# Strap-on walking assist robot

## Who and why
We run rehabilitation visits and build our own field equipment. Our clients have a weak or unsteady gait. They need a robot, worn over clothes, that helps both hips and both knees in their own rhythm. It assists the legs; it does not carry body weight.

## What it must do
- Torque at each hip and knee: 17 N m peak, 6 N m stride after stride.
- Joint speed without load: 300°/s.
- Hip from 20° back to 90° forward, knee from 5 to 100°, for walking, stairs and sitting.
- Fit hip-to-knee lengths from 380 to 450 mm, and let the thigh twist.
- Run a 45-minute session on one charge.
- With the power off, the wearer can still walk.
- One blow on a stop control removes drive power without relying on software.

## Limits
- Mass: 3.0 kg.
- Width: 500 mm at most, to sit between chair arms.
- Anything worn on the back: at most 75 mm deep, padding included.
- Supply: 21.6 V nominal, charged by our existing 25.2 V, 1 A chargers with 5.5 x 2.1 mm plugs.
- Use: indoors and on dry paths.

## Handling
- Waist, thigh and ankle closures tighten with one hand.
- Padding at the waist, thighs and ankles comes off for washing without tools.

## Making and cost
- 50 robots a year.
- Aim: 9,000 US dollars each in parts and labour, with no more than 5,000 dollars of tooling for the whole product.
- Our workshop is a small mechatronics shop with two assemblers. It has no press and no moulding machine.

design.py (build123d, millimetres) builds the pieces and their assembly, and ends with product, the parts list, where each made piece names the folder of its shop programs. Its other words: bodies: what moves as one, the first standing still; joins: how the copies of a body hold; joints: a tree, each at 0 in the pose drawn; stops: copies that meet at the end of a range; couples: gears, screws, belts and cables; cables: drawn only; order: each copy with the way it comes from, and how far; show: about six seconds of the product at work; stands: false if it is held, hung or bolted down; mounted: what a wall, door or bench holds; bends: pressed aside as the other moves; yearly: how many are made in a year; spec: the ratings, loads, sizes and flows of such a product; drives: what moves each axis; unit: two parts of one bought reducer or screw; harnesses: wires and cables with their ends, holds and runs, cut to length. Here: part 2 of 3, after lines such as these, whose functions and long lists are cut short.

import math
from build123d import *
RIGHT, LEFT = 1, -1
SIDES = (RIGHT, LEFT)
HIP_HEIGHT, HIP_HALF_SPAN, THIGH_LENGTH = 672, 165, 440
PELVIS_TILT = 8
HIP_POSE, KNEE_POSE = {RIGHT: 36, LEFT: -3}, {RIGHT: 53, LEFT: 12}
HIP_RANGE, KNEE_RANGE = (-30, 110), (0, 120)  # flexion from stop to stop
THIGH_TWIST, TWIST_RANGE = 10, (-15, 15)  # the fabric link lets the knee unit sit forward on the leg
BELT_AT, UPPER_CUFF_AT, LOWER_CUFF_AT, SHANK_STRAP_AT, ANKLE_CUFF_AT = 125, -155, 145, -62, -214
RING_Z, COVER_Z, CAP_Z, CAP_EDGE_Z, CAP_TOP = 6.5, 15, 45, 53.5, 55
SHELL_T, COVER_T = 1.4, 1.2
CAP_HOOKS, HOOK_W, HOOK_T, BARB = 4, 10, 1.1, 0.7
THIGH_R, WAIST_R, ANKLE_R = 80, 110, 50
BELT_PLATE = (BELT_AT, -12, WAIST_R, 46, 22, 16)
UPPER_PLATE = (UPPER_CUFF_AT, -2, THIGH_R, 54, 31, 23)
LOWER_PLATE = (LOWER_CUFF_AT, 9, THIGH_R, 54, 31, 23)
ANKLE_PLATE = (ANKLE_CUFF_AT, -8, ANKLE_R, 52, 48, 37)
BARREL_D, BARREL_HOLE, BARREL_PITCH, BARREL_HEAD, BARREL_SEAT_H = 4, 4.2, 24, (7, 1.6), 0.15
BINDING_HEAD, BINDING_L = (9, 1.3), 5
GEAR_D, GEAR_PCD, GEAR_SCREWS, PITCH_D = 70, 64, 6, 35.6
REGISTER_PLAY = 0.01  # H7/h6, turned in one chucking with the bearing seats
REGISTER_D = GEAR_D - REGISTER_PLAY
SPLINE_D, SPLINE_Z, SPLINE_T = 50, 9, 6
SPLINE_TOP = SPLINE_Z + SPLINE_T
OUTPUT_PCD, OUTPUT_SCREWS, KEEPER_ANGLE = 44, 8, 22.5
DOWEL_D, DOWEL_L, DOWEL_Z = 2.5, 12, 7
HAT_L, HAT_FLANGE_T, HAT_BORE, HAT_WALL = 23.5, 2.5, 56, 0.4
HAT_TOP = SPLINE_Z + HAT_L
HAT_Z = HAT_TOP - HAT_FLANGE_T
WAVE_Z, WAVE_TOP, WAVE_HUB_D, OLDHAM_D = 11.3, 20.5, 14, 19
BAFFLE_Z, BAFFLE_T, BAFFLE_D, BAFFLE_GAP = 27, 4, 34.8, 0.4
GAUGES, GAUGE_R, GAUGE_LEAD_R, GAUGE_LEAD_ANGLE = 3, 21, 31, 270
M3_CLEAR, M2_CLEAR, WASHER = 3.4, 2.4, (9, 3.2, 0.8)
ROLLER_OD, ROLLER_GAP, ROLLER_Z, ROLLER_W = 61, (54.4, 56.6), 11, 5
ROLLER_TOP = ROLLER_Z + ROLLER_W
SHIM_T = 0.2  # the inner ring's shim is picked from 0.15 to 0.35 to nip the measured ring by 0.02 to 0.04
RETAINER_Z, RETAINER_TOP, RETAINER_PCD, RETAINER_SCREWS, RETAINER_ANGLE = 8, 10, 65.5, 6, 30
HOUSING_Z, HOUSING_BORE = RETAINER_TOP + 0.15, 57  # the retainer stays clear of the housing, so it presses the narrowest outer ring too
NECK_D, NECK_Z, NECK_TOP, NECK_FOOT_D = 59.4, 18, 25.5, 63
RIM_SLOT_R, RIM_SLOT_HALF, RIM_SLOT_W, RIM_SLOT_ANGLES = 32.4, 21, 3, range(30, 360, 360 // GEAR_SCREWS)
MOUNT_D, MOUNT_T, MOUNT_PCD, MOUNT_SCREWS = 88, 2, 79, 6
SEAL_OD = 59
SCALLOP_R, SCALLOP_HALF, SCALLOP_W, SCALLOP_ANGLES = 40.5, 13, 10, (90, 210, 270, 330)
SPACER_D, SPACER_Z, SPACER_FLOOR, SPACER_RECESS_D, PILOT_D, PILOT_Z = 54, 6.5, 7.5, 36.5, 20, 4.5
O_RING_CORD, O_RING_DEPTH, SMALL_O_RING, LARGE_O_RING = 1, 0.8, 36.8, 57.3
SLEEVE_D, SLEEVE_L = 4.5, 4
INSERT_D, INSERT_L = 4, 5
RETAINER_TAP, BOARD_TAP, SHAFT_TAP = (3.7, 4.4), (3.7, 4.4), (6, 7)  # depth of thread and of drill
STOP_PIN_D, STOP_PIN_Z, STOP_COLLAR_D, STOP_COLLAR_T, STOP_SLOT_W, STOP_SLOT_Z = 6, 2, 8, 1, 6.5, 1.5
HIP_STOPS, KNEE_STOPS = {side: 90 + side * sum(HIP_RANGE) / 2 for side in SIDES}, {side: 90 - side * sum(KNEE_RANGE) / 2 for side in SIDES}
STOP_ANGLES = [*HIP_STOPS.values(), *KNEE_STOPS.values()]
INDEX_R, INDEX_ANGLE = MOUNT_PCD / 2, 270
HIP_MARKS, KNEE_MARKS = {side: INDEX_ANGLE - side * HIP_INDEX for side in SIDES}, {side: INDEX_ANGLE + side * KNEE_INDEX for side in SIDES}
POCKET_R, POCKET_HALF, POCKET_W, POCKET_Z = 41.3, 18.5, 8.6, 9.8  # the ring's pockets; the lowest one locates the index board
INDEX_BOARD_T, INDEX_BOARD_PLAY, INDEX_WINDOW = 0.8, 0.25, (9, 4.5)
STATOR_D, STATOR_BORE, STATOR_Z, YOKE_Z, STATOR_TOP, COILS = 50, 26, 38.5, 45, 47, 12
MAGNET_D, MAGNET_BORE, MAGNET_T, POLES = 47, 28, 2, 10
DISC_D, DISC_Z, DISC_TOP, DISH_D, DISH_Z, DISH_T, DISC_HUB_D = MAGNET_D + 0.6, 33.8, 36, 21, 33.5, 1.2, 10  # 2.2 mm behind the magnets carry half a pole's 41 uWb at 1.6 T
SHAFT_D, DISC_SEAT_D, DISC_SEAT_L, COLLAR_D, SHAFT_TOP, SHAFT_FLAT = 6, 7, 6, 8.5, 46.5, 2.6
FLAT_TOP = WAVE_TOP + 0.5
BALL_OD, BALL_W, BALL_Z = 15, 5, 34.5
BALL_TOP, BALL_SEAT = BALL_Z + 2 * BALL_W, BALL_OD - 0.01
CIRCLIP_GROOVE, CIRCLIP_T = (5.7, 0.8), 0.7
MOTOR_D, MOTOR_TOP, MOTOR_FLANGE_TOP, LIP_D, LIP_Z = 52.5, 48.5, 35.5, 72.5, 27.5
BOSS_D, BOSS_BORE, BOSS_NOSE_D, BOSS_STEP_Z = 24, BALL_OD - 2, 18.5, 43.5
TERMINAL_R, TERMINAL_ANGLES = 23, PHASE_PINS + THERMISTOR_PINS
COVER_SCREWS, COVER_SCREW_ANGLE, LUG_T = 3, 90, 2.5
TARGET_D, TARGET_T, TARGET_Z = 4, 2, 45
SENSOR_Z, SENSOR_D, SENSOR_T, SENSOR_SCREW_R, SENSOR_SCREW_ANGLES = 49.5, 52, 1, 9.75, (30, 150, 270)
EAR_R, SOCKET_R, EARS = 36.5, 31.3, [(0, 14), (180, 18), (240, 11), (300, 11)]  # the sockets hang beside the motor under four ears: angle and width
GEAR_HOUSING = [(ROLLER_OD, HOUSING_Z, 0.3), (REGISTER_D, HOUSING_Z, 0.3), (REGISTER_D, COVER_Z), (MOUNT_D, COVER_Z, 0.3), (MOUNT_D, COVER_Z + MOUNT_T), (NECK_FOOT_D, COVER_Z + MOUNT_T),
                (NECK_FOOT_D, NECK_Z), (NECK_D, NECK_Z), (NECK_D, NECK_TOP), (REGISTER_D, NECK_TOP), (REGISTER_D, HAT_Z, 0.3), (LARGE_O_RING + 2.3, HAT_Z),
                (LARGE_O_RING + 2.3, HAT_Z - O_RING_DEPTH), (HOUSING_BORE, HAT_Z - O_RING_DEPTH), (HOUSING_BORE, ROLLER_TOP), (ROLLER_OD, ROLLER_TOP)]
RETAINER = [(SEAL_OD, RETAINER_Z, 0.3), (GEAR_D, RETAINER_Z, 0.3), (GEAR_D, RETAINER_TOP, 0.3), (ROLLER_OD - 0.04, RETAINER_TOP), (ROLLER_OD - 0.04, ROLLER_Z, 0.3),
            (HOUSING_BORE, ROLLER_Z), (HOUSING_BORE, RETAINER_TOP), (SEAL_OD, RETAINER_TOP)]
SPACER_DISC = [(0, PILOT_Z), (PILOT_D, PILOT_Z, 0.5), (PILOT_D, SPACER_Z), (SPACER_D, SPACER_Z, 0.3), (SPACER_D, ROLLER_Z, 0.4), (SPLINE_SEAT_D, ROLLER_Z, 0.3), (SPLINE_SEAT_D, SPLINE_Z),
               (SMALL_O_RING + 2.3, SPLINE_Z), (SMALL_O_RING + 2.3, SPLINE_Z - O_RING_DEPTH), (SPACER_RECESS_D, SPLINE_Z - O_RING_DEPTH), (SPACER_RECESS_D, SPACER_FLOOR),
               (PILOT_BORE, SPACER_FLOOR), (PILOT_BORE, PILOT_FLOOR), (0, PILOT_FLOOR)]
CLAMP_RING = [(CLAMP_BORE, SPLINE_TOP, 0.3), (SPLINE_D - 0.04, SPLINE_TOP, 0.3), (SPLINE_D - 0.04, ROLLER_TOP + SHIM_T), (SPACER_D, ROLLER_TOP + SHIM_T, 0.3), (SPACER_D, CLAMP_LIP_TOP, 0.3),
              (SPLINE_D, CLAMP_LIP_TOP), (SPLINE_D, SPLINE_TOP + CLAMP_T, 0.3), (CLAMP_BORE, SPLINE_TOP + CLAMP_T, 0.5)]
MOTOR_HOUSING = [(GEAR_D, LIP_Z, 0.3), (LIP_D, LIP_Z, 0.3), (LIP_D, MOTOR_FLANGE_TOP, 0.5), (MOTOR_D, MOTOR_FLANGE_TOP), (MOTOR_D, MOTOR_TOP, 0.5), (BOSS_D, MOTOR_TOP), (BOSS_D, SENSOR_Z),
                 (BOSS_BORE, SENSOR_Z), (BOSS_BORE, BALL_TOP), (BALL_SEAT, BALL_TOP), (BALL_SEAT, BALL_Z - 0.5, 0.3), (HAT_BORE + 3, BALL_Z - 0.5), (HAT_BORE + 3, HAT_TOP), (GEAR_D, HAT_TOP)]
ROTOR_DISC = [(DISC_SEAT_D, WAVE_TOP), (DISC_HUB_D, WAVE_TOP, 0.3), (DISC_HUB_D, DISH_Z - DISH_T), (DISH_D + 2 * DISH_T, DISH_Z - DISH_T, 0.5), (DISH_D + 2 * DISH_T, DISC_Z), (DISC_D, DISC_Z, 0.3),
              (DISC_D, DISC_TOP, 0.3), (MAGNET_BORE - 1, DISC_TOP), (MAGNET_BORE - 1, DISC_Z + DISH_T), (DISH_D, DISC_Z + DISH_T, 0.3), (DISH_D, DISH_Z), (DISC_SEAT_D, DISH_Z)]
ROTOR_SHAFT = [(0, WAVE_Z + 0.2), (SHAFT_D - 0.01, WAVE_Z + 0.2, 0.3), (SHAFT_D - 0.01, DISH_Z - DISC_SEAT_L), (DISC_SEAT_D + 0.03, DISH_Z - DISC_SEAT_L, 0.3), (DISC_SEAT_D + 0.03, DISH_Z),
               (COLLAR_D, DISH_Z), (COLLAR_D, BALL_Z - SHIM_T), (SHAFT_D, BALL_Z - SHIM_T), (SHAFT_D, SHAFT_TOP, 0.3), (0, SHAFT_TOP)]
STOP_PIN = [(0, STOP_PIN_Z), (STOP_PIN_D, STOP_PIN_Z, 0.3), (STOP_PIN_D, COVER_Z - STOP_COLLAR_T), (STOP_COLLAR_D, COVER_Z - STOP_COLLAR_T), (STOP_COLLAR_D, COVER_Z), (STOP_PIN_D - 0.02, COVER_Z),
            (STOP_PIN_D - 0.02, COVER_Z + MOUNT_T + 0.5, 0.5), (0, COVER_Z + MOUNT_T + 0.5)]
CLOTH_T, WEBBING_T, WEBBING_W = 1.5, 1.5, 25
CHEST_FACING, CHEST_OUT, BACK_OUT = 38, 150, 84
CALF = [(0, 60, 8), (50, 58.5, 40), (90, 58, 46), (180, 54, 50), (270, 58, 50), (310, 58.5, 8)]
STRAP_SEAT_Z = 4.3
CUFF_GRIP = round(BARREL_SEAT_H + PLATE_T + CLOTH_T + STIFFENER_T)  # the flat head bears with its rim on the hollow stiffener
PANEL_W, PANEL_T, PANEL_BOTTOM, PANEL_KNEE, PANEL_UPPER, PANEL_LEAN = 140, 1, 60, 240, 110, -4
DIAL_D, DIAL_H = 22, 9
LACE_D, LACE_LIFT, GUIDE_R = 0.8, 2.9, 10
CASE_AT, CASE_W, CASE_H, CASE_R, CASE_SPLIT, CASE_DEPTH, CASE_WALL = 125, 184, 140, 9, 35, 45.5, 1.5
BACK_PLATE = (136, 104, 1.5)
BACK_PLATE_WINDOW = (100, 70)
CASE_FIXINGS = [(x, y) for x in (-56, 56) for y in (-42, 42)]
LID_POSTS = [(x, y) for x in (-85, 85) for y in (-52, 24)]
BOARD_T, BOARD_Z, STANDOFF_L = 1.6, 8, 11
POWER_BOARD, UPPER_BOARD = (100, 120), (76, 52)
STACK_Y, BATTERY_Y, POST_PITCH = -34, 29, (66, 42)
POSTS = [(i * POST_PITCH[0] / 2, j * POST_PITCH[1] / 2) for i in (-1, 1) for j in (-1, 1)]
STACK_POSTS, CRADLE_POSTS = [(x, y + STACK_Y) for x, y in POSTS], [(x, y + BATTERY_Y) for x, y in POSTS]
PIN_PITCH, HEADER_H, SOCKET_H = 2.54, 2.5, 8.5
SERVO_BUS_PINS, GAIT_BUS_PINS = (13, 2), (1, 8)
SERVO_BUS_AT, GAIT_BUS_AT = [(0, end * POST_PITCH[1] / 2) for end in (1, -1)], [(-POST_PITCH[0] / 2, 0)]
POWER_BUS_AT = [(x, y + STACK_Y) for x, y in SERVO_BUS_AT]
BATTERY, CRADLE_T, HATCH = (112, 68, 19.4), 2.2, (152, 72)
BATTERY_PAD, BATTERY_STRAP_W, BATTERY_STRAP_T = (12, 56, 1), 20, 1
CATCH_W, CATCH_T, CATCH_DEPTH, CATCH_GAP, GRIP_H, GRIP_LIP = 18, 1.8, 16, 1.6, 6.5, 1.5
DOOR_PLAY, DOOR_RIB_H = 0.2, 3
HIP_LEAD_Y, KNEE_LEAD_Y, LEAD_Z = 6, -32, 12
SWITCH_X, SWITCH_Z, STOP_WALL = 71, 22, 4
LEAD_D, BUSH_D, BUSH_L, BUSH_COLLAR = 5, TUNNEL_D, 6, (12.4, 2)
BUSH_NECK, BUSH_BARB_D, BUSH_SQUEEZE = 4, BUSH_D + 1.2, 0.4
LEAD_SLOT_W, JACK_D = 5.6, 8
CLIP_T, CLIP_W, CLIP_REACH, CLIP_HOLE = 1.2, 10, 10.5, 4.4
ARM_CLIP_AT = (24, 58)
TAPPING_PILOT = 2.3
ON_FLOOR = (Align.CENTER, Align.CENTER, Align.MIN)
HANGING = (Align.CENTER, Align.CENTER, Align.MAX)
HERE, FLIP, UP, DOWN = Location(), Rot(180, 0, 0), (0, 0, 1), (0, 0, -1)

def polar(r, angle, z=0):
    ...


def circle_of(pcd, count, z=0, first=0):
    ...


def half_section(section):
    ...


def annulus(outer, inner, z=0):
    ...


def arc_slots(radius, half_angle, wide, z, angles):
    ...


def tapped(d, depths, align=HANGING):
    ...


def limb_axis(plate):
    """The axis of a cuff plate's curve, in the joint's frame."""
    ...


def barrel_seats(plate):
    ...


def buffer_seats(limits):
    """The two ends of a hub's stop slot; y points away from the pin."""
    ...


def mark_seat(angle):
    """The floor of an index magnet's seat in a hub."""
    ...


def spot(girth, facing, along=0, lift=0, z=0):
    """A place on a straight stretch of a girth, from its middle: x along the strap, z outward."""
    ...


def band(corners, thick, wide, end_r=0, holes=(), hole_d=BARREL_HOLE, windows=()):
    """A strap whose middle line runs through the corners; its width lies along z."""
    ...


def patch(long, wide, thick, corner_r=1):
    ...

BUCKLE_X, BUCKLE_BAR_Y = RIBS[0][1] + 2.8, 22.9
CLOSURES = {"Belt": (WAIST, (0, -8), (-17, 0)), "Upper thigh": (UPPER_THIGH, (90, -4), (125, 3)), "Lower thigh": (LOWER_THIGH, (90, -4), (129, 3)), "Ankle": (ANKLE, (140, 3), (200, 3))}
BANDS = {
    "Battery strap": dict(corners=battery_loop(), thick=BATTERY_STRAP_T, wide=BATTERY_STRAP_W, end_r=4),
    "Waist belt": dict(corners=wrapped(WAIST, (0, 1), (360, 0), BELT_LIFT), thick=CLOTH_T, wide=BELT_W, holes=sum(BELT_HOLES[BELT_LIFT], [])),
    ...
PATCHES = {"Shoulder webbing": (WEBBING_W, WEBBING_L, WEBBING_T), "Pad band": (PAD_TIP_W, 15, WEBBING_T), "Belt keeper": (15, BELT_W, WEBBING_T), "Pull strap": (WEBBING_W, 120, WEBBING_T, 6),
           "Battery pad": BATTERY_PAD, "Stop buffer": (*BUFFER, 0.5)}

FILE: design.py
def make_loop_tape():
    return band(**BANDS["Loop tape"])


def make_ankle_tape():
    return band(**BANDS["Ankle tape"])


def make_belt_tab():
    return band(**BANDS["Belt tab"])


def make_upper_thigh_tab():
    return band(**BANDS["Upper thigh tab"])


def make_lower_thigh_tab():
    return band(**BANDS["Lower thigh tab"])


def make_ankle_tab():
    return band(**BANDS["Ankle tab"])


def make_belt_pad():
    return band(**BANDS["Belt pad"])


def make_belt_flap():
    return band(**BANDS["Belt flap"])


def make_rib_strap():
    return band(**BANDS["Rib strap"])


def make_rib_strap_tail():
    return band(**BANDS["Rib strap tail"])


def make_pull_loop():
    return band(**BANDS["Pull loop"])


def make_back_panel():
    return band(**BANDS["Back panel"])


def make_upper_thigh_strap():
    return band(**BANDS["Upper thigh strap"])


def make_lower_thigh_strap():
    return band(**BANDS["Lower thigh strap"])


def make_upper_thigh_flap():
    return band(**BANDS["Upper thigh flap"])


def make_lower_thigh_flap():
    return band(**BANDS["Lower thigh flap"])


def make_cuff_stiffener():
    return band(**BANDS["Cuff stiffener"])


def make_thigh_pad():
    return band(**BANDS["Thigh pad"])


def make_link_tab():
    return band(**BANDS["Link tab"])


def make_fabric_link():
    return band(**BANDS["Fabric link"])


def make_cable_sleeve():
    return band(**BANDS["Cable sleeve"])


def make_shank_strap():
    return band(**BANDS["Shank strap"])


def make_shank_flap():
    return band(**BANDS["Shank flap"])


def make_ankle_cuff():
    return band(**BANDS["Ankle cuff"])


def make_ankle_flap():
    return band(**BANDS["Ankle flap"])


def make_ankle_stiffener():
    return band(**BANDS["Ankle stiffener"])


def make_battery_strap():
    return band(**BANDS["Battery strap"])


def make_battery_pad():
    return patch(*PATCHES["Battery pad"])


def make_stop_buffer():
    return patch(*PATCHES["Stop buffer"])


def make_grease_baffle():
    """Closed-cell nitrile sponge, soft enough to follow the flexspline; it shuts the grease in, with a running gap round the rotor's hub."""
    with BuildPart() as baffle:
        extrude(annulus(BAFFLE_D, DISC_HUB_D + 2 * BAFFLE_GAP), BAFFLE_T)
    return baffle.part


def make_ankle_pad():
    return band(**BANDS["Ankle pad"])


def make_shoulder_webbing():
    return patch(*PATCHES["Shoulder webbing"])


def make_pad_band():
    return patch(*PATCHES["Pad band"])


def make_belt_keeper():
    return patch(*PATCHES["Belt keeper"])


def make_pull_strap():
    with BuildPart() as strap:
        add(patch(*PATCHES["Pull strap"]))
        with BuildSketch():
            with Locations((0, -30)):
                SlotOverall(14, 7, 90)
        extrude(amount=WEBBING_T, mode=Mode.SUBTRACT)
    return strap.part


def make_gear_housing():
    with BuildPart() as housing:
        revolve(half_section(GEAR_HOUSING), Axis.Z)
        extrude(arc_slots(SCALLOP_R, SCALLOP_HALF, SCALLOP_W, COVER_Z, SCALLOP_ANGLES), MOUNT_T, dir=UP, mode=Mode.SUBTRACT)
        extrude(arc_slots(RIM_SLOT_R, RIM_SLOT_HALF, RIM_SLOT_W, NECK_TOP, RIM_SLOT_ANGLES), HAT_Z - NECK_TOP, dir=UP, mode=Mode.SUBTRACT)
        with Locations(circle_of(MOUNT_PCD, MOUNT_SCREWS)):
            Hole(M3_CLEAR / 2)
        with Locations([polar(MOUNT_PCD / 2, angle) for angle in STOP_ANGLES]):
            Hole(STOP_PIN_D / 2)
        with Locations(circle_of(GEAR_PCD, GEAR_SCREWS, HAT_Z)):
            Cylinder(1.5, HAT_Z - NECK_TOP, align=HANGING, mode=Mode.SUBTRACT)
        with Locations(circle_of(RETAINER_PCD, RETAINER_SCREWS, HOUSING_Z, RETAINER_ANGLE)):
            tapped(2, RETAINER_TAP, ON_FLOOR)
    return housing.part


def make_bearing_retainer():
    with BuildPart() as retainer:
        revolve(half_section(RETAINER), Axis.Z)
        with Locations(circle_of(RETAINER_PCD, RETAINER_SCREWS, first=RETAINER_ANGLE)):
            Hole(M2_CLEAR / 2)
    return retainer.part


OUTPUT_HOLES, KEEPER_HOLES = circle_of(OUTPUT_PCD, OUTPUT_SCREWS), circle_of(OUTPUT_PCD, 2, SPACER_Z, KEEPER_ANGLE)
DOWEL_AT, DOWEL_SEAT, DOWEL_CLEAR = polar(OUTPUT_PCD / 2, KEEPER_ANGLE + 90, DOWEL_Z), DOWEL_D - 0.02, DOWEL_D + 0.1
KEEPER_SINK_D = 6.9  # takes an ISO 10642 M3 head just under flush


def make_spacer_disc():
    with BuildPart() as disc:
        revolve(half_section(SPACER_DISC), Axis.Z)
        with Locations(OUTPUT_HOLES):
            Hole(M3_CLEAR / 2)
        with Locations([Pos(p) * FLIP for p in KEEPER_HOLES]):
            CounterSinkHole(M3_CLEAR / 2, KEEPER_SINK_D / 2, counter_sink_angle=90)
        with Locations(DOWEL_AT):
            Hole(DOWEL_CLEAR / 2)
    return disc.part


def make_clamp_ring():
    with BuildPart() as clamp:
        revolve(half_section(CLAMP_RING), Axis.Z)
        with Locations(OUTPUT_HOLES + KEEPER_HOLES):
            Hole(1.5)
        with Locations(DOWEL_AT):
            Hole(DOWEL_SEAT / 2)
    return clamp.part


def make_stop_pin():
    with BuildPart() as stop:
        revolve(half_section(STOP_PIN), Axis.Z)
    return stop.part


STATOR_SEAT_D, TERMINAL_HOLE, GAUGE_LEAD_HOLE = STATOR_D + 0.1, 2.5, 6


def make_motor_housing():
    with BuildPart() as housing:
        revolve(half_section(MOTOR_HOUSING), Axis.Z)
        extrude(annulus(STATOR_SEAT_D, BOSS_D, HAT_TOP), STATOR_TOP - HAT_TOP, mode=Mode.SUBTRACT)
        extrude(annulus(STATOR_BORE, BOSS_NOSE_D, HAT_TOP), BOSS_STEP_Z - HAT_TOP, mode=Mode.SUBTRACT)
        with Locations(circle_of(GEAR_PCD, GEAR_SCREWS)):
            Hole(M3_CLEAR / 2)
        with Locations(circle_of(GEAR_PCD, COVER_SCREWS, first=COVER_SCREW_ANGLE)):
            Hole(1.25)
        with Locations(polar(GAUGE_LEAD_R, GAUGE_LEAD_ANGLE)):
            Hole(GAUGE_LEAD_HOLE / 2)
        with Locations([polar(TERMINAL_R, angle) for angle in TERMINAL_ANGLES]):
            Hole(TERMINAL_HOLE / 2)
        with Locations([polar(SENSOR_SCREW_R, angle, SENSOR_Z) for angle in SENSOR_SCREW_ANGLES]):
            tapped(2, BOARD_TAP)
    return housing.part


def make_rotor_disc():
    with BuildPart() as disc:
        revolve(half_section(ROTOR_DISC), Axis.Z)
    return disc.part


def make_rotor_shaft():
    with BuildPart() as shaft:
        revolve(half_section(ROTOR_SHAFT), Axis.Z)
        extrude(annulus(COLLAR_D, CIRCLIP_GROOVE[0], BALL_TOP + SHIM_T), CIRCLIP_GROOVE[1], mode=Mode.SUBTRACT)  # DIN 471 groove
        with Locations((0, 0, TARGET_Z)):
            Cylinder(TARGET_D / 2 + 0.025, TARGET_T, align=ON_FLOOR, mode=Mode.SUBTRACT)
        with Locations((0, 0, ROTOR_SHAFT[0][1])):
            tapped(3, SHAFT_TAP, ON_FLOOR)
        with Locations((SHAFT_FLAT + 1, 0, FLAT_TOP)):
            Box(2, SHAFT_D, FLAT_TOP, align=HANGING, mode=Mode.SUBTRACT)
    return shaft.part


def make_circular_spline():
    with BuildPart() as spline:
        revolve(half_section([(PITCH_D, SPLINE_Z), (SPLINE_D - REGISTER_PLAY, SPLINE_Z, 0.3), (SPLINE_D - REGISTER_PLAY, SPLINE_TOP, 0.3), (PITCH_D, SPLINE_TOP, 0.3)]), Axis.Z)
        with Locations(OUTPUT_HOLES + KEEPER_HOLES):
            Hole(M3_CLEAR / 2)
        with Locations(DOWEL_AT):
            Hole(DOWEL_CLEAR / 2)
    return spline.part


def make_flexspline():
    tube = PITCH_D - 0.2
    with BuildPart() as hat:
        revolve(half_section([(tube - 2 * HAT_WALL, SPLINE_Z + 0.3), (tube, SPLINE_Z + 0.3), (tube, HAT_TOP - HAT_WALL, 0.6), (HAT_BORE, HAT_TOP - HAT_WALL), (HAT_BORE, HAT_Z),
                              (REGISTER_D, HAT_Z), (REGISTER_D, HAT_TOP, 0.5), (tube - 2 * HAT_WALL, HAT_TOP, 0.8)]), Axis.Z)
        with Locations(circle_of(GEAR_PCD, GEAR_SCREWS)):
            Hole(M3_CLEAR / 2)
    return hat.part


def make_wave_generator():
    """The cam floats on its hub by an Oldham coupling and centres itself in the mesh; the hub has a D bore."""
    race, low = PITCH_D - 2 * HAT_WALL - 0.5, SPLINE_Z + 0.5
    with BuildPart() as cam:
        revolve(half_section([(SHAFT_D, WAVE_Z), (OLDHAM_D, WAVE_Z), (OLDHAM_D, low), (race, low, 0.4), (race, SPLINE_TOP), (31.5, SPLINE_TOP), (31.5, SPLINE_TOP - 1), (28, SPLINE_TOP - 1),
                              (28, SPLINE_TOP), (23, SPLINE_TOP), (23, WAVE_Z + 2), (OLDHAM_D, WAVE_Z + 2), (OLDHAM_D, SPLINE_TOP + 1.5), (WAVE_HUB_D, SPLINE_TOP + 1.5), (WAVE_HUB_D, WAVE_TOP),
                              (SHAFT_D, WAVE_TOP, 0.3)]), Axis.Z)
        with Locations((SHAFT_FLAT + 0.02 + 0.5, 0, WAVE_Z)):
            Box(1, SHAFT_D, WAVE_TOP - WAVE_Z - 0.5, align=ON_FLOOR)
    return cam.part


def make_strain_gauge():
    return patch(4, 7, 0.2, 0.3)


def make_flexible_circuit():
    with BuildPart() as film:
        with BuildSketch():
            add(annulus(2 * GAUGE_R + 10, 2 * GAUGE_R + 4.6))
            with PolarLocations(GAUGE_LEAD_R - 2.5, 1, GAUGE_LEAD_ANGLE):
                Rectangle(8, 4)
        extrude(amount=0.2)
    return film.part


def teeth(z):
    with BuildSketch(Plane.XY.offset(z), mode=Mode.PRIVATE) as sketch:
        with PolarLocations(0, COILS, 180 / COILS):
            Polygon((15.5, -1.8), (22, -3.5), (22, 3.5), (15.5, 1.8), align=None)
    return sketch.sketch


def make_stator_core():
    with BuildPart() as core:
        extrude(annulus(STATOR_D, STATOR_BORE, YOKE_Z), STATOR_TOP - YOKE_Z)
        extrude(teeth(STATOR_Z), YOKE_Z - STATOR_Z)
        with Locations([polar(TERMINAL_R, angle) for angle in TERMINAL_ANGLES]):
            Hole(0.9)
    return core.part


def make_stator_windings():
    with BuildPart() as coils:
        extrude(annulus(STATOR_D - 1, STATOR_BORE + 0.5, STATOR_Z + 0.5), YOKE_Z - STATOR_Z - 0.5)
        extrude(teeth(STATOR_Z), YOKE_Z - STATOR_Z, mode=Mode.SUBTRACT)
        with Locations((0, 0, YOKE_Z - 1)):
            with PolarLocations(19, COILS):
                Box(14, 0.5, 8, align=HANGING, mode=Mode.SUBTRACT)
        with Locations([polar(TERMINAL_R, angle, YOKE_Z) for angle in TERMINAL_ANGLES]):  # pins of the phases and of the winding's thermistor, soldered into the sensor board
            Cylinder(0.5, SENSOR_Z + SENSOR_T + 0.8 - YOKE_Z, align=ON_FLOOR)
    return coils.part


def make_rotor_magnets():
    with BuildPart() as magnets:
        extrude(annulus(MAGNET_D, MAGNET_BORE, DISC_TOP), MAGNET_T)
        with Locations((0, 0, DISC_TOP + 0.5)):
            with PolarLocations(19, POLES):
                Box(12, 1, MAGNET_T, align=ON_FLOOR, mode=Mode.SUBTRACT)
    return magnets.part


def make_sensor_board():
    with BuildPart() as board:
        with BuildSketch() as outline:
            Circle(SENSOR_D / 2)
            for angle, wide in EARS:
                with PolarLocations(EAR_R / 2, 1, angle):
                    Rectangle(EAR_R, wide)
            fillet(outline.vertices(), 1)
        extrude(amount=SENSOR_T)
        with Locations([polar(SENSOR_SCREW_R, angle) for angle in SENSOR_SCREW_ANGLES]):
            Hole(1.1)
        with Locations([polar(TERMINAL_R, angle) for angle in TERMINAL_ANGLES]):
            Hole(0.6)
    return board.part


def make_index_board():
    with BuildPart() as board:
        extrude(arc_slots(POCKET_R, POCKET_HALF, POCKET_W - 2 * INDEX_BOARD_PLAY, 0, [INDEX_ANGLE]), INDEX_BOARD_T, dir=UP)
    return board.part


def case_board(size, holes, *buses):
    with BuildPart() as board:
        with BuildSketch():
            RectangleRounded(*size, 2)
            with Locations(holes):
                Circle(1.6, mode=Mode.SUBTRACT)
            for places, pins in buses:
                with Locations(places), GridLocations(PIN_PITCH, PIN_PITCH, *pins):
                    Circle(0.5, mode=Mode.SUBTRACT)
        extrude(amount=BOARD_T)
    return board.part


def make_power_board():
    return case_board(POWER_BOARD, STACK_POSTS + CRADLE_POSTS, (POWER_BUS_AT, SERVO_BUS_PINS))


def make_control_board():
    return case_board(UPPER_BOARD, POSTS, (SERVO_BUS_AT, SERVO_BUS_PINS), (GAIT_BUS_AT, GAIT_BUS_PINS))


def make_gait_board():
    return case_board(UPPER_BOARD, POSTS, (GAIT_BUS_AT, GAIT_BUS_PINS))


def pin_header(columns, rows):
    with BuildPart() as header:
        Box(columns * PIN_PITCH, rows * PIN_PITCH, HEADER_H, align=ON_FLOOR)
        with Locations((0, 0, -3)), GridLocations(PIN_PITCH, PIN_PITCH, columns, rows):
            Box(0.64, 0.64, 11.5, align=ON_FLOOR)
    return header.part

def pin_socket(columns, rows):
    with BuildPart() as socket:
        Box(columns * PIN_PITCH, rows * PIN_PITCH, SOCKET_H, align=HANGING)
        with GridLocations(PIN_PITCH, PIN_PITCH, columns, rows):
            Box(0.64, 0.4, 3, align=ON_FLOOR)
            with Locations((0, 0, -SOCKET_H)):
                Box(0.7, 0.7, 6.5, align=ON_FLOOR, mode=Mode.SUBTRACT)
    return socket.part


CASE_EXITS = [Pos(side * CASE_W / 2, y, LEAD_Z) * Rot(0, side * 90, 0) for side in SIDES for y in (HIP_LEAD_Y, KNEE_LEAD_Y)]
STOP_SEAT, SWITCH_SEAT = [Pos(side * SWITCH_X, CASE_H / 2, SWITCH_Z) * Rot(-90, 0, 0) for side in SIDES]
JACK_SEAT = Pos(-SWITCH_X, -CASE_H / 2, SWITCH_Z) * Rot(90, 0, 0)
LEAD_SLOTS = [(side * (CASE_W - CASE_WALL) / 2, y, CASE_SPLIT) for side in SIDES for y in (HIP_LEAD_Y, KNEE_LEAD_Y)]


def case_outline(z, inset=0):
    with BuildSketch(Plane.XY.offset(z), mode=Mode.PRIVATE) as sketch:
        RectangleRounded(CASE_W - 2 * inset, CASE_H - 2 * inset, CASE_R - inset)
    return sketch.sketch


def make_case_base():
    with BuildPart() as base:
        extrude(case_outline(0), CASE_SPLIT)
        fillet(base.edges().group_by(Axis.Z)[0], 2)
        extrude(case_outline(CASE_WALL, CASE_WALL), CASE_SPLIT, mode=Mode.SUBTRACT)
        with Locations([(x, y, BOARD_Z) for x, y in STACK_POSTS + CRADLE_POSTS]):
            Cylinder(4, BOARD_Z - 1, align=HANGING)
            Cylinder(INSERT_D / 2, INSERT_L + 1.2, align=HANGING, mode=Mode.SUBTRACT)
        with Locations(CASE_FIXINGS):
            Cylinder(3.5, 9, align=ON_FLOOR)
            Cylinder(TAPPING_PILOT / 2, 9, align=ON_FLOOR, mode=Mode.SUBTRACT)
        for x, y in LID_POSTS:
            with Locations((x + math.copysign(3, x), y, CASE_SPLIT)):
                Box(6, 4, 12, align=HANGING)
            with Locations((x, y, CASE_SPLIT)):
                Cylinder(3.5, 12, align=HANGING)
                Cylinder(TAPPING_PILOT / 2, 9, align=HANGING, mode=Mode.SUBTRACT)
        with Locations(CASE_EXITS):
            Cylinder(BUSH_D / 2 + 2, BUSH_NECK, align=HANGING)
            Cylinder(BUSH_D / 2, BUSH_L, align=HANGING, mode=Mode.SUBTRACT)
        with Locations(LEAD_SLOTS):  # a finished lead is laid in from above, and its slit bush pushed home
            Box(2 * BUSH_NECK, LEAD_SLOT_W, CASE_SPLIT - LEAD_Z, align=HANGING, mode=Mode.SUBTRACT)
        with Locations(JACK_SEAT):
            Cylinder(JACK_D / 2 + 0.1, 3 * CASE_WALL, mode=Mode.SUBTRACT)
        with Locations(STOP_SEAT):
            with Locations((0, 5.2)):  # the wall is thick where the palm strikes
                Box(32, 31.4, STOP_WALL, align=HANGING)
            Cylinder(8.1, 3 * STOP_WALL, mode=Mode.SUBTRACT)  # IEC 60947-5-1 hole, 16 mm
        with Locations(SWITCH_SEAT):
            Box(19.2, 13, 6, mode=Mode.SUBTRACT)  # cut-out of a 21 x 15 rocker switch
    return base.part


def make_case_lid():
    with BuildPart() as lid:
        extrude(case_outline(CASE_SPLIT), CASE_DEPTH - CASE_SPLIT)
        fillet(lid.edges().group_by(Axis.Z)[-1], 3.5)
        extrude(case_outline(CASE_SPLIT, CASE_WALL + 0.3), -2)
        chamfer(lid.edges().group_by(Axis.Z)[0], 0.4)
        extrude(case_outline(CASE_SPLIT - 2, CASE_WALL + 1.6), CASE_DEPTH - CASE_WALL - CASE_SPLIT + 2, mode=Mode.SUBTRACT)
        with Locations([(x, y, CASE_SPLIT) for x, y in LID_POSTS]):
            Cylinder(4.4, CASE_DEPTH - CASE_SPLIT - 1.5, align=ON_FLOOR)
            Box(12, 8, 3, align=HANGING, mode=Mode.SUBTRACT)
        with Locations([(x, y, CASE_DEPTH) for x, y in LID_POSTS]):
            CounterBoreHole(1.6, 3.1, CASE_DEPTH - CASE_SPLIT - 2)
        for x, y, z in LEAD_SLOTS:  # tongues close the leads' slots
            with Locations((x - math.copysign(0.5, x), y, z)):
                Box(CASE_WALL + 1, LEAD_SLOT_W - 0.5, CASE_SPLIT - LEAD_Z - BUSH_D / 2 - 0.3, align=HANGING)
        with Locations((0, BATTERY_Y, CASE_DEPTH)):
            Box(*HATCH, 3 * CASE_WALL, mode=Mode.SUBTRACT)
    return lid.part


def make_battery_door():
    edge, ledge = HATCH[0] / 2, -CASE_WALL - 0.2
    root, floor = edge - CATCH_GAP - CATCH_T, CATCH_T - CATCH_DEPTH
    with BuildPart() as door:
        with BuildSketch():
            RectangleRounded(HATCH[0] + 5, HATCH[1] + 3, 3)
            with GridLocations(2 * root + 10, 0, 2, 1):
                Rectangle(10, CATCH_W + 1.2, mode=Mode.SUBTRACT)
        extrude(amount=SHELL_T)
        chamfer(door.edges().group_by(Axis.Z)[-1], 0.6)
        with GridLocations(90, HATCH[1] - 2 * DOOR_PLAY - SHELL_T, 2, 2):  # ribs locate it in the hatch both ways, so that no push reaches the catches
            Box(50, SHELL_T, CASE_WALL, align=HANGING)
        with GridLocations(HATCH[0] - 2 * DOOR_PLAY - CATCH_T, 44, 2, 2):
            Box(CATCH_T, 20, DOOR_RIB_H, align=HANGING)
        with BuildSketch(Plane.XZ):  # a sprung catch at each end: about 4 N inward frees it, the door's edge stops it, and its lip lifts the door
            Polygon((root - CATCH_T, 0), (root - CATCH_T, -CATCH_DEPTH), (edge - 0.7, -CATCH_DEPTH), (edge - 0.2, ledge - 3.5), (edge + BARB + DOOR_PLAY, ledge - 0.5), (edge + BARB + DOOR_PLAY, ledge),
                    (edge, ledge), (edge, GRIP_H - GRIP_LIP), (edge + GRIP_LIP, GRIP_H - GRIP_LIP), (edge + GRIP_LIP, GRIP_H - 0.5), (edge + GRIP_LIP - 0.5, GRIP_H), (edge - CATCH_T, GRIP_H),
                    (edge - CATCH_T, ledge), (edge - 0.7 - CATCH_T, floor), (root, floor), (root, 0), align=None)
            mirror(about=Plane.YZ)
        extrude(amount=CATCH_W / 2, both=True)
    return door.part


def make_battery_cradle():
    with BuildPart() as cradle:
        with BuildSketch():
            RectangleRounded(BATTERY[0] + 3.4, BATTERY[1] + 3.4, 2)
            RectangleRounded(50, 50, 5, mode=Mode.SUBTRACT)
            with GridLocations(92, 0, 2, 1):
                RectangleRounded(12, 54, 4, mode=Mode.SUBTRACT)
        extrude(amount=CRADLE_T + 5)
        with Locations((0, 0, CRADLE_T)):
            Box(BATTERY[0] + 0.4, BATTERY[1] + 0.4, 6, align=ON_FLOOR, mode=Mode.SUBTRACT)
            with Locations(POSTS):
                CounterSinkHole(M3_CLEAR / 2, KEEPER_SINK_D / 2, counter_sink_angle=90)
        with GridLocations(0, BATTERY[1] + 4, 1, 2):  # notches for the strap
            Box(BATTERY_STRAP_W + 2, 6, 20, mode=Mode.SUBTRACT)
    return cradle.part


def make_harness_plate():
    with BuildPart() as plate:
        with BuildSketch():
            RectangleRounded(*BACK_PLATE[:2], 8)
            RectangleRounded(*BACK_PLATE_WINDOW, 10, mode=Mode.SUBTRACT)
            with Locations(CASE_FIXINGS):
                Circle(1.6, mode=Mode.SUBTRACT)
        extrude(amount=BACK_PLATE[2])
    return plate.part


def make_battery():
    with BuildPart() as pack:
        Box(*BATTERY, align=ON_FLOOR)
        fillet(pack.edges(), 1.5)
    return pack.part


def make_stop_button():
    with BuildPart() as button:
        revolve(half_section([(0, -28), (15, -28), (15, -10), (16, -10), (16, 0), (20, 0), (20, 5, 0.5), (12, 5), (12, 13), (30, 13, 1), (30, 23, 2.5), (0, 27)]), Axis.Z)
        with Locations((0, 0, -28)), GridLocations(3, 0, 4, 1):
            Box(0.5, 2.8, 6, align=HANGING)
    return button.part


def make_power_switch():
    with BuildPart() as switch:
        Box(21, 15, 2, align=ON_FLOOR)
        Box(19, 12.8, 12.5, align=HANGING)
        with BuildSketch(Plane.XZ):
            Polygon((-8, 2), (8, 2), (8, 5), (0, 3), (-8, 2.6), align=None)
            Polygon((-9.4, -7), (9.4, -7), (10.1, -CASE_WALL), (-10.1, -CASE_WALL), align=None)
        extrude(amount=5, both=True)
        with Locations((-3.5, 0, -12.5), (3.5, 0, -12.5)):
            Box(0.8, 4.8, 7.5, align=HANGING)
    return switch.part


def make_charge_socket():
    with BuildPart() as socket:
        revolve(half_section([(0, -10), (6.5, -10), (6.5, -8), (JACK_D, -8), (JACK_D, 0), (10, 0), (10, 2, 0.5), (5.7, 2), (5.7, -7), (2, -7), (2, 1, 0.4), (0, 1)]), Axis.Z)
        with Locations((0, 0, -10)), GridLocations(4, 0, 2, 1):
            Box(0.4, 2, 3, align=HANGING)
    return socket.part


def make_cable_bush():
    """Slit along one side, so that it opens over a finished lead."""
    bore = LEAD_D - BUSH_SQUEEZE
    with BuildPart() as bush:
        revolve(half_section([(bore, -BUSH_L), (BUSH_D - 0.8, -BUSH_L), (BUSH_BARB_D, -BUSH_NECK - 0.3), (BUSH_BARB_D, -BUSH_NECK), (BUSH_D + 0.1, -BUSH_NECK), (BUSH_D + 0.1, 0),
                              (BUSH_COLLAR[0], 0), (*BUSH_COLLAR, 0.8), (bore, BUSH_COLLAR[1], 0.5)]), Axis.Z)
        Box(0.1, BUSH_D, 3 * BUSH_L, align=(Align.CENTER, Align.MAX, Align.CENTER), mode=Mode.SUBTRACT)
    return bush.part


def make_wire_bush():
    with BuildPart() as bush:
        revolve(half_section([(3.6, -2), (GAUGE_LEAD_HOLE - 0.05, -2, 0.3), (GAUGE_LEAD_HOLE - 0.05, 0), (8, 0), (8, 1), (3.6, 1, 0.4)]), Axis.Z)
    return bush.part


def make_cable_clip():
    """A 5 mm nylon P-clip with its legs screwed shut."""
    with BuildPart() as clip:
        with BuildSketch(Plane.XZ):
            with Locations((5, 0)):
                Rectangle(CLIP_REACH + 5, 2 * CLIP_T, align=(Align.MAX, Align.MIN))
            with Locations((-CLIP_REACH, LEAD_D / 2 + CLIP_T)):
                Circle(LEAD_D / 2 + CLIP_T)
                Circle(LEAD_D / 2, mode=Mode.SUBTRACT)
        extrude(amount=CLIP_W / 2, both=True)
        fillet(clip.edges().filter_by(Axis.Z).group_by(Axis.X)[-1], 4)
        Hole(CLIP_HOLE / 2)
    return clip.part


def make_dial():
    with BuildPart() as dial:
        revolve(half_section([(0, 0), (DIAL_D + 8, 0), (DIAL_D + 8, 1), (DIAL_D - 2, 2.5), (DIAL_D - 2, 3.5), (DIAL_D, 3.5), (DIAL_D, DIAL_H, 1.2), (16, DIAL_H), (15, DIAL_H - 0.8),
                              (9, DIAL_H - 0.8), (8, DIAL_H), (0, DIAL_H)]), Axis.Z)
        with Locations(circle_of(DIAL_D + 1.4, 12, 3.5)):
            Cylinder(1.4, DIAL_H, align=ON_FLOOR, mode=Mode.SUBTRACT)
    return dial.part


def make_lace_guide():
    """A half round with a groove for the lace, on a sewing flange; the dial lies toward -x."""
    groove = LACE_LIFT - LACE_D / 2 - 0.2
    with BuildPart() as guide:
        revolve(half_section([(0, 0), (2 * GUIDE_R + 5, 0), (2 * GUIDE_R + 5, 1), (2 * GUIDE_R + 2, groove), (2 * GUIDE_R - 1, groove), (2 * GUIDE_R - 1, groove + 1.2), (2 * GUIDE_R + 2, groove + 1.2),
                              (2 * GUIDE_R + 2, groove + 2.2, 0.5), (0, groove + 2.2)]).rotate(Axis.Z, -90), Axis.Z, 180)
    return guide.part


def make_adjuster():
    """The webbing runs along y, under the two end bars and over the middle one."""
    with BuildPart() as slider:
        with BuildSketch(Plane.XY.offset(-1.6)):
            RectangleRounded(WEBBING_W + 7, 18, 3)
        extrude(amount=WEBBING_T + 4)
        Box(WEBBING_W + 1, 18, WEBBING_T - 0.1, align=ON_FLOOR, mode=Mode.SUBTRACT)
        Box(WEBBING_W + 1, 11, 5, align=ON_FLOOR, mode=Mode.SUBTRACT)
        with GridLocations(0, 12, 1, 2):
            Box(WEBBING_W + 1, 9, 2, align=HANGING, mode=Mode.SUBTRACT)
    return slider.part


def buckle_end(side):
    """The flat end of a buckle half, with its strap slot."""
    with BuildSketch(mode=Mode.PRIVATE) as sketch:
        with Locations((side * (BUCKLE_BAR_Y - 4.4), 0)):
            RectangleRounded(12, WEBBING_W + 7, 3)
        with Locations((side * (BUCKLE_BAR_Y - 3.35), 0)):
            Rectangle(3.5, WEBBING_W + 2, mode=Mode.SUBTRACT)
    return sketch.sketch


def make_buckle_socket():
    with BuildPart() as socket:
        with BuildSketch():
            with Locations((-3, 0)):
                RectangleRounded(26, WEBBING_W + 7, 2)
            with Locations((-3, -19), (-3, 19)):
                Circle(9, mode=Mode.SUBTRACT)
        extrude(amount=4, both=True)
        extrude(buckle_end(-1), 2.4, both=True)
        with Locations((-1.5, 0)):
            Box(23, 26, 5.2, mode=Mode.SUBTRACT)
        with Locations((-3.5, 0)):
            Box(17, 40, 5.2, mode=Mode.SUBTRACT)
    return socket.part


def make_buckle_plug():
    with BuildPart() as plug:
        with Locations((13, 0)):
            Box(6, WEBBING_W + 7, 8)
        extrude(buckle_end(1), 2.4, both=True)
        with BuildSketch():
            Polygon((10, 10), (10, 12.8), (4.9, 12.8), (4.9, 15.5), (-3, 14.5), (-11, 8), (-11, 6), (-3, 10), align=None)
            mirror(about=Plane.XZ)
            Rectangle(20, 4)
        extrude(amount=2.4, both=True)
    return plug.part


def ring(outer, inner, thick, edge=0):
    corner = (edge,) if edge else ()
    with BuildPart() as part:
        revolve(half_section([(inner, 0, *corner), (outer, 0, *corner), (outer, thick, *corner), (inner, thick, *corner)]), Axis.Z)
    return part.part


def pin(d, length, edge):
    with BuildPart() as part:
        revolve(half_section([(0, 0), (d, 0, edge), (d, length, edge), (0, length)]), Axis.Z)
    return part.part


def o_ring(bore):
    with BuildPart() as seal:
        Torus((bore + O_RING_CORD) / 2, O_RING_CORD / 2)
    return seal.part


def make_lip_seal():
    """The lip as it lies on the spacer disc."""
    high = RETAINER_TOP - RETAINER_Z
    with BuildPart() as seal:
        revolve(half_section([(SPACER_D + 1, 0), (SEAL_OD + 0.1, 0), (SEAL_OD + 0.1, high, 0.4), (SEAL_OD - 1.6, high), (SEAL_OD - 1.6, 0.7), (SPACER_D + 1.8, 0.7), (SPACER_D + 1, high - 0.2),
                              (SPACER_D, high - 0.5)]), Axis.Z)
    return seal.part


def make_circlip():
    inner = CIRCLIP_GROOVE[0] / 2
    with BuildPart() as clip:
        with BuildSketch():
            with Locations((0, 0.25)):
                Circle(inner + 1.05)
            with Locations((0, -3.4)):
                RectangleRounded(6.2, 3.4, 1.2)
            Circle(inner, mode=Mode.SUBTRACT)
            Rectangle(1.5, 6, align=(Align.CENTER, Align.MAX), mode=Mode.SUBTRACT)
            with Locations((-1.9, -3.9), (1.9, -3.9)):
                Circle(0.6, mode=Mode.SUBTRACT)
        extrude(amount=CIRCLIP_T)
    return clip.part


def make_insert():
    with BuildPart() as insert:
        extrude(annulus(INSERT_D, 3), -INSERT_L)
    return insert.part


def make_standoff():
    with BuildPart() as post:
        with BuildSketch():
            RegularPolygon(2.75, 6, major_radius=False)
        extrude(amount=STANDOFF_L)
        Cylinder(1.5, 6, align=HANGING)
        with Locations((0, 0, STANDOFF_L)):
            Cylinder(1.5, 7, align=HANGING, mode=Mode.SUBTRACT)
    return post.part


def barrel_nut(length):
    with BuildPart() as nut:
        with BuildSketch(Plane.XZ):
            with BuildLine():
                r, h = BARREL_HEAD[0] / 2, BARREL_HEAD[1]
                TangentArc((0, h), (r, 0), tangent=(1, 0))
                Polyline((r, 0), (BARREL_D / 2, 0), (BARREL_D / 2, -length), (1.5, -length), (1.5, 0), (0, 0), (0, h))
            make_face()
        revolve(axis=Axis.Z)
    return nut.part


def make_binding_screw():
    with BuildPart() as part:
        revolve(half_section([(0, -BINDING_L), (3, -BINDING_L, 0.4), (3, 0), (BINDING_HEAD[0], 0), (*BINDING_HEAD, 0.8), (0, BINDING_HEAD[1])]), Axis.Z)
        with BuildSketch(Plane.XY.offset(BINDING_HEAD[1])):
            RegularPolygon(1, 6, major_radius=False)
        extrude(amount=-1.2, mode=Mode.SUBTRACT)
    return part.part


HEADS = {("ISO4762", 2): (3.8, 2, 1.5), ("ISO4762", 2.5): (4.5, 2.5, 2), ("ISO4762", 3): (5.5, 3, 2.5), ("ISO7380", 3): (5.7, 1.65, 2), ("ISO10642", 3): (6.72, 0, 2),
         ("ISO7045", 2): (4, 1.6, 0), ("TAPPING", 2.9): (5.5, 2.4, 0)}  # diameter, height and key; no key: cross recess


def screw(standard, d, length):
    across, high, key = HEADS[standard, d]
    head = {"ISO4762": [(d, 0), (across, 0), (across, high, 0.1 * d)], "ISO10642": [(d, (d - across) / 2), (across, 0)]}
    with BuildPart() as part:
        revolve(half_section([(0, -length), (d, -length, 0.12 * d), *head.get(standard, [(d, 0), (across, 0), (across, high)]), (0, high)]), Axis.Z)
        if standard not in head:
            fillet(part.edges().group_by(Axis.Z)[-1], 0.5 * high + 0.1 * d)
        with BuildSketch(Plane.XY.offset(high)):
            if key:
                RegularPolygon(key / 2, 6, major_radius=False)
            else:
                Rectangle(0.85 * d, 0.22 * d)
                Rectangle(0.22 * d, 0.85 * d)
        extrude(amount=-0.45 * d, mode=Mode.SUBTRACT)
    return part.part


# Where each copy lies, the body that carries it, how it is joined, and the step at which it goes in.
PLACES, BODIES, JOINS, LACES = {}, {"pelvis": []}, [], []
SIDE_NAME = {RIGHT: "right", LEFT: "left"}
PELVIS = Pos(0, 0, HIP_HEIGHT) * Rot(0, PELVIS_TILT, 0)
CASE = PELVIS * Location(Plane((-BACK_OUT - PANEL_T - BACK_PLATE[2], 0, CASE_AT), (0, -1, 0), (-1, 0, 0)))
HIP = {s: PELVIS * Location(Plane((0, -s * HIP_HALF_SPAN, 0), (s, 0, 0), (0, -s, 0))) for s in SIDES}
THIGH = {s: HIP[s] * Rot(0, 0, s * HIP_POSE[s]) for s in SIDES}
THIGH_AXIS = {s: THIGH[s] * Pos(0, -THIGH_LENGTH, UPPER_PLATE[1] - THIGH_R) for s in SIDES}
KNEE = {s: THIGH_AXIS[s] * Rot(0, s * THIGH_TWIST, 0) * Pos(0, 0, THIGH_R - LOWER_PLATE[1]) for s in SIDES}
SHANK = {s: KNEE[s] * Rot(0, 0, -s * KNEE_POSE[s]) for s in SIDES}
CUFF = {s: Location(Plane((0, 0, 0), (0, 0, 1), (0, s, 0))) for s in SIDES}
LINK = {s: THIGH_AXIS[s] * Rot(0, s * THIGH_TWIST / 2, 0) * Pos(0, (THIGH_LENGTH + UPPER_CUFF_AT + LOWER_CUFF_AT) / 2) * CUFF[s] for s in SIDES}
ARM_CLIP = {s: HIP[s] * Pos(-s * ARM_CLIP_AT[0], ARM_CLIP_AT[1], RING_Z - 2 * CLIP_T) * Rot(0, 0, 90 - s * 106) for s in SIDES}
THIGH_CLIP = {s: THIGH[s] * barrel_seats(UPPER_PLATE)[1 - s] * Rot(0, 0, 90 - s * 50) for s in SIDES}


def at(frame, *point):
    return [round(v, 3) for v in (frame * Pos(*point)).position]


def way(frame, *direction):
    return [round(v, 6) for v in ((frame * Pos(*direction)).position - frame.position).normalized()]


def place(piece, body, frame, spots=(HERE,)):
    """Sets copies of a piece at spots of a frame, and gives their names."""
    known = PLACES.setdefault(piece, [])
    names = [f"{piece}-{len(known) + k + 1}" for k in range(len(spots))]
    known += [frame * (s if isinstance(s, Location) else Pos(s)) for s in spots]
    BODIES.setdefault(body, []).extend(names)
    return names


def step(names, frame, come, travel=70):
    return {"put": names, "from": way(frame, *come), "travel": travel} if come else {"put": names}


def put(piece, body, frame, come=None, spots=(HERE,), travel=70):
    return step(place(piece, body, frame, spots), frame, come, travel)


def group(name, steps, frame, come, travel=70):
    return [{"group": name, "steps": steps}, step(["@" + name], frame, come, travel)]


def last(piece, count=1):
    return [f"{piece}-{len(PLACES[piece]) - k}" for k in range(count)]


def join(piece, other, how, count=1):
    """Joins the newest copies of a piece to the newest copy of another."""
    JOINS.extend([name, *last(other), how] for name in last(piece, count))


def from_below(points):
    return [Pos(p) * FLIP for p in points]


def motor_steps(joint, fixed, frame):
    rotor = joint + " rotor"
    steps = [put("Motor housing", fixed, frame), step(place("Stator core", fixed, frame) + place("Stator windings", fixed, frame), frame, DOWN)]
    for z in (BALL_Z + BALL_W, BALL_Z):
        steps.append(step(place("Rotor bearing outer ring", fixed, frame, [(0, 0, z)]) + place("Rotor bearing inner ring", rotor, frame, [(0, 0, z)]), frame, DOWN))
    sensor = [put("Flexspline", fixed, frame), put("Strain gauge", fixed, frame, UP, [Rot(0, 0, 360 * k / GAUGES) * Pos(GAUGE_R, 0, HAT_TOP) for k in range(GAUGES)]),
              put("Flexible circuit", fixed, frame, UP, [(0, 0, HAT_TOP)]), put("Grease baffle", fixed, frame, UP, [(0, 0, BAFFLE_Z)])]
    steps += [*group(rotor, [put("Rotor shaft", rotor, frame), put("Rotor disc", rotor, frame, DOWN), put("Rotor magnets", rotor, frame, UP),
                             put("Shim", rotor, frame, UP, [(0, 0, BALL_Z - SHIM_T)])], frame, DOWN),
              put("Shim", rotor, frame, UP, [(0, 0, BALL_TOP)]), put("Circlip", rotor, frame, UP, [(0, 0, BALL_TOP + SHIM_T)]), put("Encoder magnet", rotor, frame, UP, [(0, 0, TARGET_Z)]),
              *group(joint + " torque sensor", sensor, frame, DOWN), put("Wave generator", rotor, frame, DOWN),
              put("Washer", rotor, frame, DOWN, from_below([(0, 0, WAVE_Z)])), put("End screw", rotor, frame, DOWN, from_below([(0, 0, WAVE_Z - WASHER[2])]))]
    for piece, count in (("Strain gauge", GAUGES), ("Flexible circuit", 1), ("Grease baffle", 1)):
        join(piece, "Flexspline", "glue", count)
    join("Stator core", "Motor housing", "glue")
    join("Rotor bearing outer ring", "Motor housing", "press", 2)
    join("Rotor disc", "Rotor shaft", "press")
    join("Rotor magnets", "Rotor disc", "glue")
    join("Encoder magnet", "Rotor shaft", "glue")
    return steps


def drive_steps(joint, fixed, frame, turning, output):
    sunk = (O_RING_DEPTH - 0.1) / 2
    steps = [put("Gear housing", fixed, frame),
             step(place("Output bearing outer ring", fixed, frame, [(0, 0, ROLLER_Z)]) + place("Output bearing inner ring", turning, output, [(0, 0, ROLLER_Z)]), frame, DOWN),
             *group(joint + " retainer", [put("Bearing retainer", fixed, frame), put("Lip seal", fixed, frame, DOWN, [(0, 0, RETAINER_Z)])], frame, DOWN),
             put("Retainer screw", fixed, frame, DOWN, from_below(circle_of(RETAINER_PCD, RETAINER_SCREWS, RETAINER_Z, RETAINER_ANGLE))),
             put("Bearing shim", turning, output, UP, [(0, 0, ROLLER_TOP)]),
             *group(joint + " clamp", [put("Clamp ring", turning, output), put("Dowel", turning, output, DOWN, [DOWEL_AT])], frame, UP), put("Circular spline", turning, output, DOWN),
             *group(joint + " spacer", [put("Spacer disc", turning, output), put("Output O-ring", turning, output, UP, [(0, 0, SPLINE_Z - sunk)])], frame, DOWN),
             put("Keeper screw", turning, output * Pos(0, 0, 0.09), DOWN, from_below(KEEPER_HOLES)),
             put("Housing O-ring", fixed, frame, UP, [(0, 0, HAT_Z - sunk)]),
             *group(joint + " motor", motor_steps(joint, fixed, frame), frame, UP),
             put("Gear screw", fixed, frame, UP, circle_of(GEAR_PCD, GEAR_SCREWS, MOTOR_FLANGE_TOP)),
             put("Wire bush", fixed, frame, UP, [polar(GAUGE_LEAD_R, GAUGE_LEAD_ANGLE, MOTOR_FLANGE_TOP)]),
             put("Sensor board", fixed, frame, UP, [(0, 0, SENSOR_Z)]),
             put("Sensor screw", fixed, frame, UP, [polar(SENSOR_SCREW_R, angle, SENSOR_Z + SENSOR_T) for angle in SENSOR_SCREW_ANGLES])]
    join("Lip seal", "Bearing retainer", "press")
    join("Dowel", "Clamp ring", "press")
    join("Wire bush", "Motor housing", "glue")
    join("Stator windings", "Sensor board", "solder")
    return steps


def unit_steps(joint, upper, fixed, frame, lower, turning, output, stop_angle, mark_angle, limits):
    hub = [put(lower, turning, output), put("Sleeve", turning, output, UP, circle_of(OUTPUT_PCD, OUTPUT_SCREWS, SPACER_Z - SLEEVE_L)),
           put("Stop buffer", turning, output, UP, buffer_seats(limits)), put("Index magnet", turning, output, UP, [mark_seat(mark_angle)])]
    steps = [put(upper, fixed, frame), put("Insert", fixed, frame, UP, circle_of(MOUNT_PCD, MOUNT_SCREWS, COVER_Z)), put("Index board", fixed, frame, UP, [(0, 0, POCKET_Z)]),
             put("Stop pin", fixed, frame, UP, [polar(MOUNT_PCD / 2, stop_angle)]),
             *group(joint + " drive", drive_steps(joint, fixed, frame, turning, output), frame, UP),
             put("Mount screw", fixed, frame, UP, circle_of(MOUNT_PCD, MOUNT_SCREWS, COVER_Z + MOUNT_T)), *group(joint + " lower arm", hub, frame, DOWN),
             put("Output screw", turning, output, DOWN, from_below(circle_of(OUTPUT_PCD, OUTPUT_SCREWS, SPACER_Z - SLEEVE_L)))]
    join("Insert", upper, "press", MOUNT_SCREWS)  # knurled and melted in
    join("Index board", upper, "glue")  # neutral-cure silicone on the bare floor of the pocket, so that the board can be prised out
    join("Sleeve", lower, "press", OUTPUT_SCREWS)
    join("Stop buffer", lower, "glue", 2)
    join("Index magnet", lower, "glue")  # epoxy, either pole up
    return steps


def screwed(body, frame, seats):
    """A barrel nut from outside and a wide-headed screw from the wearer's side at each seat; the screw tightens on the barrel's end, not on the strap."""
    return [move for seat in seats for move in (put("Cuff nut", body, frame * seat, UP, travel=20), put("Cuff screw", body, frame * seat, DOWN, from_below([(0, 0, -CUFF_GRIP)]), 20))]


def closure_steps(which, strap, body, frame):
    """Flap, dial, hook tab and guide of a strap, and the lace from the dial round the guide and back."""
    girth, dial_at, guide_at = CLOSURES[which]
    turn = Rot(0, 0, 0 if guide_at[0] > dial_at[0] else 180)
    dial, middle, guide = (frame * spot(girth, *where, lift) * turn for where, lift in ((dial_at, CLOTH_T), (((dial_at[0] + guide_at[0]) // 2, 0), 0), (guide_at, CLOTH_T)))
    steps = [put(which + " flap", body, frame, polar(1, dial_at[0])), put("Dial", body, dial, UP), put(which + " tab", body, frame, polar(1, guide_at[0])), put("Lace guide", body, guide, UP)]
    # The tab holds by its hooks, and the dial's ratchet is no joint
    for pair in ((which + " flap", strap), ("Dial", which + " flap"), (which + " tab", strap), ("Lace guide", which + " tab")):
        join(*pair, "sew")
    out, back = ([[body, at(seat, x, s * y, LACE_LIFT), way(seat, s, 0, 0)] for seat, x, y in ((dial, 8, 6), (middle, 0, 8), (guide, 0, GUIDE_R))] for s in (1, -1))
    LACES.append({"d": LACE_D, "finish": "black plastic", "through": [*out, [body, at(guide, GUIDE_R, 0, LACE_LIFT), way(guide, 0, -1, 0)], *back[::-1]]})
    return steps


def thigh_cuff_steps(which, body, frame, plate, side):
    cuff, strap = frame * limb_axis(plate) * CUFF[side], which + " strap"
    steps = [put(strap, body, cuff), put("Cuff stiffener", body, cuff, UP), put("Link tab", body, cuff, UP), *closure_steps(which, strap, body, cuff)]
    join("Cuff stiffener", strap, "sew")
    join("Link tab", "Cuff stiffener", "sew")
    return group(body + " cuff", steps, frame, DOWN)


def hip_steps(side):
    name, thigh = SIDE_NAME[side], SIDE_NAME[side] + " thigh"
    steps = [*unit_steps(name + " hip", "Hip upper arm", "pelvis", HIP[side], "Hip lower arm", thigh, THIGH[side], HIP_STOPS[side], HIP_MARKS[side], HIP_RANGE),
             *thigh_cuff_steps("Upper thigh", thigh, THIGH[side], UPPER_PLATE, side),
             *screwed(thigh, THIGH[side], [seat for k, seat in enumerate(barrel_seats(UPPER_PLATE)) if k != 1 - side])]
    return [*group(name + " hip unit", steps, HIP[side], UP, 260), *screwed("pelvis", HIP[side], barrel_seats(BELT_PLATE))]


def knee_steps(side):
    name = SIDE_NAME[side]
    thigh, frame, shank = name + " thigh", name + " knee frame", name + " shank"
    ankle, calf = SHANK[side] * limb_axis(ANKLE_PLATE) * CUFF[side], SHANK[side] * Pos(0, SHANK_STRAP_AT, STRAP_SEAT_Z - CALF[0][1]) * CUFF[side]
    link = put("Fabric link", thigh, LINK[side], (-1, 0, 0), travel=20)
    join("Fabric link", "Link tab", "sew")
    steps = [*unit_steps(name + " knee", "Knee upper arm", frame, KNEE[side], "Shank arm", shank, SHANK[side], KNEE_STOPS[side], KNEE_MARKS[side], KNEE_RANGE),
             *thigh_cuff_steps("Lower thigh", frame, KNEE[side], LOWER_PLATE, side), *screwed(frame, KNEE[side], barrel_seats(LOWER_PLATE)),
             *group(name + " ankle cuff", [put("Ankle cuff", shank, ankle), put("Ankle stiffener", shank, ankle, UP), put("Ankle tape", shank, ankle, UP),
                                           *closure_steps("Ankle", "Ankle cuff", shank, ankle)], SHANK[side], DOWN),
             *screwed(shank, SHANK[side], barrel_seats(ANKLE_PLATE)), put("Ankle pad", shank, ankle, (-1, 0, 0), travel=20),
             put("Shank strap", shank, calf) | {"in_place": "wound"}, put("Adjuster", shank, calf * spot(CALF, 90) * Rot(0, 0, 90)) | {"along": last("Shank strap")[0]},
             put("Shank flap", shank, calf, (-1, -1, 0))]
    # The link's ends, the pad and the flap's free end hold by hook-and-loop, and the adjuster by friction
    for pair in (("Fabric link", "Link tab"), ("Ankle stiffener", "Ankle cuff"), ("Ankle tape", "Ankle stiffener"), ("Ankle pad", "Ankle tape"), ("Shank flap", "Shank strap"),
                 ("Adjuster", "Shank strap")):
        join(*pair, "sew")
    join("Shank strap", "Shank arm", "tie")
    return [link, *group(name + " knee unit", steps, KNEE[side], (0, -1, 0.1), 120)]
